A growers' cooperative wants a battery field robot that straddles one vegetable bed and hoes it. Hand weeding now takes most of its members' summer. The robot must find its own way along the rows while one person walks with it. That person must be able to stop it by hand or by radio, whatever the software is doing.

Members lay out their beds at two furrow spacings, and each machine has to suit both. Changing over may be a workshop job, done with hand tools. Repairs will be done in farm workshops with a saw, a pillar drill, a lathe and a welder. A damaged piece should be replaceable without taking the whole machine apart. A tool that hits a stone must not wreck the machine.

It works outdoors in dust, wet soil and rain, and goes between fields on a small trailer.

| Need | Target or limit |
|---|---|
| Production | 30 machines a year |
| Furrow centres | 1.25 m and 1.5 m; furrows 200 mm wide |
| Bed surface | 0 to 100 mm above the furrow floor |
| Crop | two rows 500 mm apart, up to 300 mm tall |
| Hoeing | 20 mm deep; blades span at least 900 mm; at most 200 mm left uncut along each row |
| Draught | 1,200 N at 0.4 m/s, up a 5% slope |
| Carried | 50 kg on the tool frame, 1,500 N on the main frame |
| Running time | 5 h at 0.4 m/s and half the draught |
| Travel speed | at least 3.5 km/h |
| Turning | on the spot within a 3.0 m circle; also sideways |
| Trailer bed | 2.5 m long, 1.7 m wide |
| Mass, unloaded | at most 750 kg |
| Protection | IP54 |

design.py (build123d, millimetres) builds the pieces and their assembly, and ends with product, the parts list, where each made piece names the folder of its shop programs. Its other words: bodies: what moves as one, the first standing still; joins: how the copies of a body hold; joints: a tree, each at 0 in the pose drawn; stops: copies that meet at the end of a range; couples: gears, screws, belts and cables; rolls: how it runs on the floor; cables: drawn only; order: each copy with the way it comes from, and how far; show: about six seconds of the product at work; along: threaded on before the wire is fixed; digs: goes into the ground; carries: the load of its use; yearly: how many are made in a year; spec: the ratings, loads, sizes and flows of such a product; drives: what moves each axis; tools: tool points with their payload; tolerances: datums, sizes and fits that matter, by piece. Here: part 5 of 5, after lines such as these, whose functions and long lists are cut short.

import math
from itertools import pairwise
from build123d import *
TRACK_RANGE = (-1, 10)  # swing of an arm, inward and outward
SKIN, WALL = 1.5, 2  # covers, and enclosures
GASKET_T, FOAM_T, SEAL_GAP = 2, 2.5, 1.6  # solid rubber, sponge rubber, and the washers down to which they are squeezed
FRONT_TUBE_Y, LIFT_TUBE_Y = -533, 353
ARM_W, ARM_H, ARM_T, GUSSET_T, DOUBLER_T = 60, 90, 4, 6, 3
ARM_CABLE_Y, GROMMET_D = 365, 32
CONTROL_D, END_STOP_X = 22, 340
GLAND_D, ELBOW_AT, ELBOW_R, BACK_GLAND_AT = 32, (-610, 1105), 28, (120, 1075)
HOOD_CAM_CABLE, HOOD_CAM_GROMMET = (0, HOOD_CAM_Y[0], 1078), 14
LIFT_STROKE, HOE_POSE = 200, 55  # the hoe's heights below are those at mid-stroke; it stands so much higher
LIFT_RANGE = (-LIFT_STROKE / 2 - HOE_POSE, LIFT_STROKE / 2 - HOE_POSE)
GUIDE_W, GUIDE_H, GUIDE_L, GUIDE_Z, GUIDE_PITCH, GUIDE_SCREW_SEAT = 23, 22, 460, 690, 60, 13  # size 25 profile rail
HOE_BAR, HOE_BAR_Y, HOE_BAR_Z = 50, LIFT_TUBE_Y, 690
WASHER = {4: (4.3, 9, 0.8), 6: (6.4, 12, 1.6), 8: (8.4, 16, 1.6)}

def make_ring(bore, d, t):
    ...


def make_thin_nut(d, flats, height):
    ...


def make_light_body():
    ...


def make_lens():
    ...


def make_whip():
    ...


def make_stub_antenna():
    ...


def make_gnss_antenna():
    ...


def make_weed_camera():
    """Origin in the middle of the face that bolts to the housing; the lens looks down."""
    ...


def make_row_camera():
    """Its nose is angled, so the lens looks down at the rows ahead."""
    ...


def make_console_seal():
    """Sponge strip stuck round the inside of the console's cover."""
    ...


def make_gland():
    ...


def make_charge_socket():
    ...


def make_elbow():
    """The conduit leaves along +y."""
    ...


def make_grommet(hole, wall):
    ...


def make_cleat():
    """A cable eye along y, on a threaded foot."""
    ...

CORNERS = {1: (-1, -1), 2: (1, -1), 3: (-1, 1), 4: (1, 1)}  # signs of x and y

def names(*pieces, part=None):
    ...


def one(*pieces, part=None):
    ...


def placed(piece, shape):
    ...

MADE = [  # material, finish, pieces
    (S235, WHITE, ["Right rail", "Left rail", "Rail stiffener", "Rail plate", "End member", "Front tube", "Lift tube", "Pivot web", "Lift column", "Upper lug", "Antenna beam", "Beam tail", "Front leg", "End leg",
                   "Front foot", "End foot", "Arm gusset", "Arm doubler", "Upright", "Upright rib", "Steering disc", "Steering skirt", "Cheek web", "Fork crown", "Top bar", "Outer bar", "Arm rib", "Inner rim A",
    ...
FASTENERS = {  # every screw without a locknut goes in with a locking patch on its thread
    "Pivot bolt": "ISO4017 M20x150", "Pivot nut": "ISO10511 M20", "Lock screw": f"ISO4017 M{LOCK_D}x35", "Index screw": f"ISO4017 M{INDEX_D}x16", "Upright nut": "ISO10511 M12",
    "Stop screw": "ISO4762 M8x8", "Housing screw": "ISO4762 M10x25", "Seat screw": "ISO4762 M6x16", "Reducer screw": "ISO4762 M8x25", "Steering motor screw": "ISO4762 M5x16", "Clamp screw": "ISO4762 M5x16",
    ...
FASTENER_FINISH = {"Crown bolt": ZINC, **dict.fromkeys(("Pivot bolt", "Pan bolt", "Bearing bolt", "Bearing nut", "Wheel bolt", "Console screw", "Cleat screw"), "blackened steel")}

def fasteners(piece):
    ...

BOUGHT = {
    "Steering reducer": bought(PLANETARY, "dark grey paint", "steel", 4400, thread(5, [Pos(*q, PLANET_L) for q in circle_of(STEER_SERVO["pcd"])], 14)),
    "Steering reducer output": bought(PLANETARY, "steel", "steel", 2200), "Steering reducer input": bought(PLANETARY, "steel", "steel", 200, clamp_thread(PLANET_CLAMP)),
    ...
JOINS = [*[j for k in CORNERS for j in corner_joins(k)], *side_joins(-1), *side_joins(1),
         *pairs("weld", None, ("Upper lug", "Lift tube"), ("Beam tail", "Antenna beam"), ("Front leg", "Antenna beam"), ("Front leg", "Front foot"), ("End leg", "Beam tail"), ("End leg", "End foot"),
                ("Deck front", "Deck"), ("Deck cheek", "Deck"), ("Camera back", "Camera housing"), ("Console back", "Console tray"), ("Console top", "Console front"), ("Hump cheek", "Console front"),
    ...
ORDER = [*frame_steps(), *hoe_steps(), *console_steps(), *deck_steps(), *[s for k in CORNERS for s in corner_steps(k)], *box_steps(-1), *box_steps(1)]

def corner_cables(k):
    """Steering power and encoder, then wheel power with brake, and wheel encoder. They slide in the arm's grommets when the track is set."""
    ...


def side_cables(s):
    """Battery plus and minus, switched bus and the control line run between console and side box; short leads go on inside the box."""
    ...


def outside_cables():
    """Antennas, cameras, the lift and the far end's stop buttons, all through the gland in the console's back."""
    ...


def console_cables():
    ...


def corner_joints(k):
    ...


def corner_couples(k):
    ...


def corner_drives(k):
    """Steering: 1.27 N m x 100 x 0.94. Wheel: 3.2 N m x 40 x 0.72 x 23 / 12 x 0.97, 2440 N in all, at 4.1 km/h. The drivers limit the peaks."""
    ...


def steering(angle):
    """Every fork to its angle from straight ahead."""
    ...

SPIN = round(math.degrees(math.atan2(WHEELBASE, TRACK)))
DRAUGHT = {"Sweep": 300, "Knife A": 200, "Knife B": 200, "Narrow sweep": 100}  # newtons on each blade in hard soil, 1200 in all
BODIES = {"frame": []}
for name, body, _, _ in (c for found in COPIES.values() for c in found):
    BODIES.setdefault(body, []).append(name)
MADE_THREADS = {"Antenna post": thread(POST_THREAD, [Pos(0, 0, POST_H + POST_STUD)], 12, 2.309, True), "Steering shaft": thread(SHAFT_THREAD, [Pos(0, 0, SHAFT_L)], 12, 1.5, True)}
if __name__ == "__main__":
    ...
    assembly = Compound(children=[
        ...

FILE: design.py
        *placed("Panel nut", make_thin_nut(CONTROL_D, 26, 4)),  # Panel nut
        *placed("Stack light", make_light_body()),  # Stack light
        *placed("Green lens", make_lens()),  # Green lens
        *placed("Amber lens", make_lens()),  # Amber lens
        *placed("Red lens", make_lens()),  # Red lens
        *placed("Whip antenna", make_whip()),  # Whip antenna
        *placed("Stub antenna", make_stub_antenna()),  # Stub antenna
        *placed("GNSS antenna", make_gnss_antenna()),  # GNSS antenna
        *placed("Weed camera", make_weed_camera()),  # Weed camera
        *placed("Row camera", make_row_camera()),  # Row camera
        *placed("Gland", make_gland()),  # Gland
        *placed("Elbow", make_elbow()),  # Elbow
        *placed("Charge socket", make_charge_socket()),  # Charge socket
        *placed("Gland seal", make_ring(GLAND_D + 0.1, 38, GASKET_T)),  # Gland seal
        *placed("Console seal", make_console_seal()),  # Console seal
        *placed("Bolt seal", make_ring(WASHER[8][1], 30, GASKET_T)),  # Bolt seal
        *placed("Gland nut", make_thin_nut(GLAND_D, 40, 6)),  # Gland nut
        *placed("Arm grommet", make_grommet(GROMMET_D, ARM_T)),  # Arm grommet
        *placed("Hood grommet", make_grommet(GROMMET_D, SKIN)),  # Hood grommet
        *placed("Deck grommet", make_grommet(20, SKIN)),  # Deck grommet
        *placed("Camera grommet", make_grommet(HOOD_CAM_GROMMET, WALL)),  # Camera grommet
        *placed("Cable cleat", make_cleat()),  # Cable cleat
        *fasteners("Pivot bolt"),  # Pivot bolt
        *fasteners("Pivot nut"),  # Pivot nut
        *fasteners("Lock screw"),  # Lock screw
        *fasteners("Index screw"),  # Index screw
        *fasteners("Upright nut"),  # Upright nut
        *fasteners("Stop screw"),  # Stop screw
        *fasteners("Housing screw"),  # Housing screw
        *fasteners("Seat screw"),  # Seat screw
        *fasteners("Reducer screw"),  # Reducer screw
        *fasteners("Steering motor screw"),  # Steering motor screw
        *fasteners("Clamp screw"),  # Clamp screw
        *fasteners("Cover screw"),  # Cover screw
        *fasteners("Shaft screw"),  # Shaft screw
        *fasteners("Crown bolt"),  # Crown bolt
        *fasteners("Pan bolt"),  # Pan bolt
        *fasteners("Pan nut"),  # Pan nut
        *fasteners("Bearing bolt"),  # Bearing bolt
        *fasteners("Bearing nut"),  # Bearing nut
        *fasteners("Set screw"),  # Set screw
        *fasteners("Jack screw"),  # Jack screw
        *fasteners("Jack nut"),  # Jack nut
        *fasteners("Drive reducer bolt"),  # Drive reducer bolt
        *fasteners("Drive reducer washer"),  # Drive reducer washer
        *fasteners("Drive motor screw"),  # Drive motor screw
        *fasteners("Sprocket screw"),  # Sprocket screw
        *fasteners("Wheel bolt"),  # Wheel bolt
        *fasteners("Shroud screw"),  # Shroud screw
        *fasteners("Shroud packer"),  # Shroud packer
        *fasteners("Shroud nut"),  # Shroud nut
        *fasteners("Nose screw"),  # Nose screw
        *fasteners("Hood screw"),  # Hood screw
        *fasteners("Rim nut"),  # Rim nut
        *fasteners("Cleat screw"),  # Cleat screw
        *fasteners("Console bolt"),  # Console bolt
        *fasteners("Console packer"),  # Console packer
        *fasteners("Console nut"),  # Console nut
        *fasteners("Console screw"),  # Console screw
        *fasteners("Seal spacer"),  # Seal spacer
        *fasteners("Box rail bolt"),  # Box rail bolt
        *fasteners("Box plate bolt"),  # Box plate bolt
        *fasteners("Box spacer"),  # Box spacer
        *fasteners("Lid screw"),  # Lid screw
        *fasteners("Battery stud"),  # Battery stud
        *fasteners("Battery nut"),  # Battery nut
        *fasteners("Driver stud"),  # Driver stud
        *fasteners("Driver nut"),  # Driver nut
        *fasteners("Upper actuator bolt"),  # Upper actuator bolt
        *fasteners("Lower actuator bolt"),  # Lower actuator bolt
        *fasteners("Actuator nut"),  # Actuator nut
        *fasteners("Front foot bolt"),  # Front foot bolt
        *fasteners("End foot bolt"),  # End foot bolt
        *fasteners("End foot washer"),  # End foot washer
        *fasteners("End foot nut"),  # End foot nut
        *fasteners("Post screw"),  # Post screw
        *fasteners("Deck screw"),  # Deck screw
        *fasteners("Deck nut"),  # Deck nut
        *fasteners("Row hood screw"),  # Row hood screw
        *fasteners("Row camera screw"),  # Row camera screw
        *fasteners("Housing back screw"),  # Housing back screw
        *fasteners("Camera screw"),  # Camera screw
        *fasteners("Plate standoff"),  # Plate standoff
        *fasteners("Plate screw"),  # Plate screw
        *fasteners("Unit screw"),  # Unit screw
        *fasteners("Unit nut"),  # Unit nut
        *fasteners("Board standoff"),  # Board standoff
        *fasteners("Board screw"),  # Board screw
        *fasteners("Screen screw"),  # Screen screw
        *fasteners("Light screw"),  # Light screw
        *fasteners("Stub nut"),  # Stub nut
        *fasteners("Guide screw"),  # Guide screw
        *fasteners("Carriage screw"),  # Carriage screw
        *fasteners("Carrier bolt"),  # Carrier bolt
        *fasteners("Carrier nut"),  # Carrier nut
        *fasteners("Shank bolt"),  # Shank bolt
        *fasteners("Shank nut"),  # Shank nut
        *fasteners("Shear bolt"),  # Shear bolt
        *fasteners("Shear nut"),  # Shear nut
        *fasteners("Sweep screw"),  # Sweep screw
    ])

product = {
    "name": "Four-wheel-steered field weeding robot",
    "yearly": 30,
    "pieces": {**{piece: {"folder": piece.lower().replace(" ", "_"), "material": material, "finish": finish, **({"threads": MADE_THREADS[piece]} if piece in MADE_THREADS else {})}
                  for material, finish, pieces in MADE for piece in pieces},
               **BOUGHT,
               **{piece: {"bought": name, **({"finish": FASTENER_FINISH[piece]} if piece in FASTENER_FINISH else {})} for piece, name in FASTENERS.items()}},
    "bodies": BODIES,
    "joins": JOINS,
    "tolerances": {"together": [["Upright", "Steering cheek"]]},
    "joints": [*[j for k in CORNERS for j in corner_joints(k)],
               {"name": "hoe lift", "type": "slide", "on": "frame", "moves": "hoe", "at": (0, LIFT_TUBE_Y, GUIDE_Z), "axis": (0, 0, 1), "range": LIFT_RANGE}],
    "stops": [{"joint": f"track {k}", "at": end, "between": [one("Lock screw", part=k), one("Lower pivot plate", part=("side", sx))]} for k, (sx, _) in CORNERS.items() for end in TRACK_RANGE],
    "couples": [c for k in CORNERS for c in corner_couples(k)],
    "drives": [*[d for k in CORNERS for d in corner_drives(k)],
               {"joint": "hoe lift", "by": ["Actuator-1", "Actuator rod-1"], "rated": 2000, "peak": 3000, "speed": 15, "brake": True}],
    "tools": [{"on": "Hoe bar-1", "at": (0, HOE_BAR_Y, HOE_BAR_Z + HOE_POSE), "payload_kg": 50}],
    "rolls": {"along": (0, 1, 0), "wheels": [[f"wheel {k}", one("Tyre", part=k)] for k in CORNERS]},
    "digs": names(*DRAUGHT, "Sweep screw", "Shank", "Knife shank"),
    "carries": [{"on": ["Left rail-1", "Right rail-1"], "newtons": 1500}],
    # Supply rails
    #   48 V battery: two 50 Ah packs, each fused at 80 A, meet on the bus bar's plus and minus rails by 16 mm2 cores; 35 mm2 from there through the isolator to the fuse holder
    #   48 V charging: 20 A from either socket on 4 mm2, through that side's charge guard: its 25 A fuse protects the lead, its diode keeps the pins dead, its pilot relay opens the stop board's coil chain
    #   48 V motor bus: through the 150 A fuse and two contactors in series, then an 80 A fuse and 16 mm2 to the two servo drivers of each side; the controller holds it to 100 A in all
    #   24 V: from the converter (15 A fuse before it, 15 A out) by the terminal block to the safety relay, the stop board and the computer, and through that the screen, cameras, receiver and radio
    #   24 V safe: through the stop board's relay and a contact of the safety relay, 5 A, to the lift driver and, in the control lines, the four brakes
    # Loads and inputs
    #   wheel motor (60 A peak) and its brake: channel 1 of the corner's driver, third corner cable; its encoder: fourth corner cable
    #   steering motor (25 A peak): channel 2, first corner cable; its encoder: second corner cable
    #   lift actuator with its limit switches and potentiometer: lift driver (on CAN), by the cable along the right rail
    #   console's stop button, the end member's two in series, and remote stop: two channels each, into the safety relay, which drops both contactors and the safe 24 V and so closes the brakes;
    #     it stays off until the third push button resets it, and only if both contactors' mirror contacts have closed; the stop board reads its state
    #   stack light, key switch, start and pause buttons: stop board, which reports to the computer on RS485; drivers and batteries are on CAN
    #   GNSS antennas: receiver; cameras: computer; whips and stub antenna: radio; there is no fan
    "cables": [*[c for k in CORNERS for c in corner_cables(k)], *side_cables(-1), *side_cables(1), *outside_cables(), *console_cables()],
    "order": ORDER,
    "show": [{"move": {"hoe lift": LIFT_RANGE[0], **steering(lambda sx, sy: 0)}, "seconds": 0.8},
             {"move": {"roll": 900}, "light": True, "seconds": 2},
             {"move": {"hoe lift": LIFT_RANGE[1]}, "seconds": 0.8},
             {"move": steering(lambda sx, sy: sx * sy * SPIN), "seconds": 0.9},
             {"move": steering(lambda sx, sy: 0), "seconds": 0.7},
             {"move": {"roll": 0, "hoe lift": 0}, "seconds": 1.4}],
    "spec": {"grams": 560000,
             # Mean power: 600 N of draught and 600 N of rolling resistance at 0.4 m/s, through 60%, and 130 W of electronics; at the full draught a charge lasts 3.6 h
             "volts": 48, "watts": 930, "run_hours": 5, "ip": 54,
             "loads": [{"on": copy, "newtons": newtons, "way": (0, -1, 0)} for piece, newtons in DRAUGHT.items() for copy in names(piece)]},
}
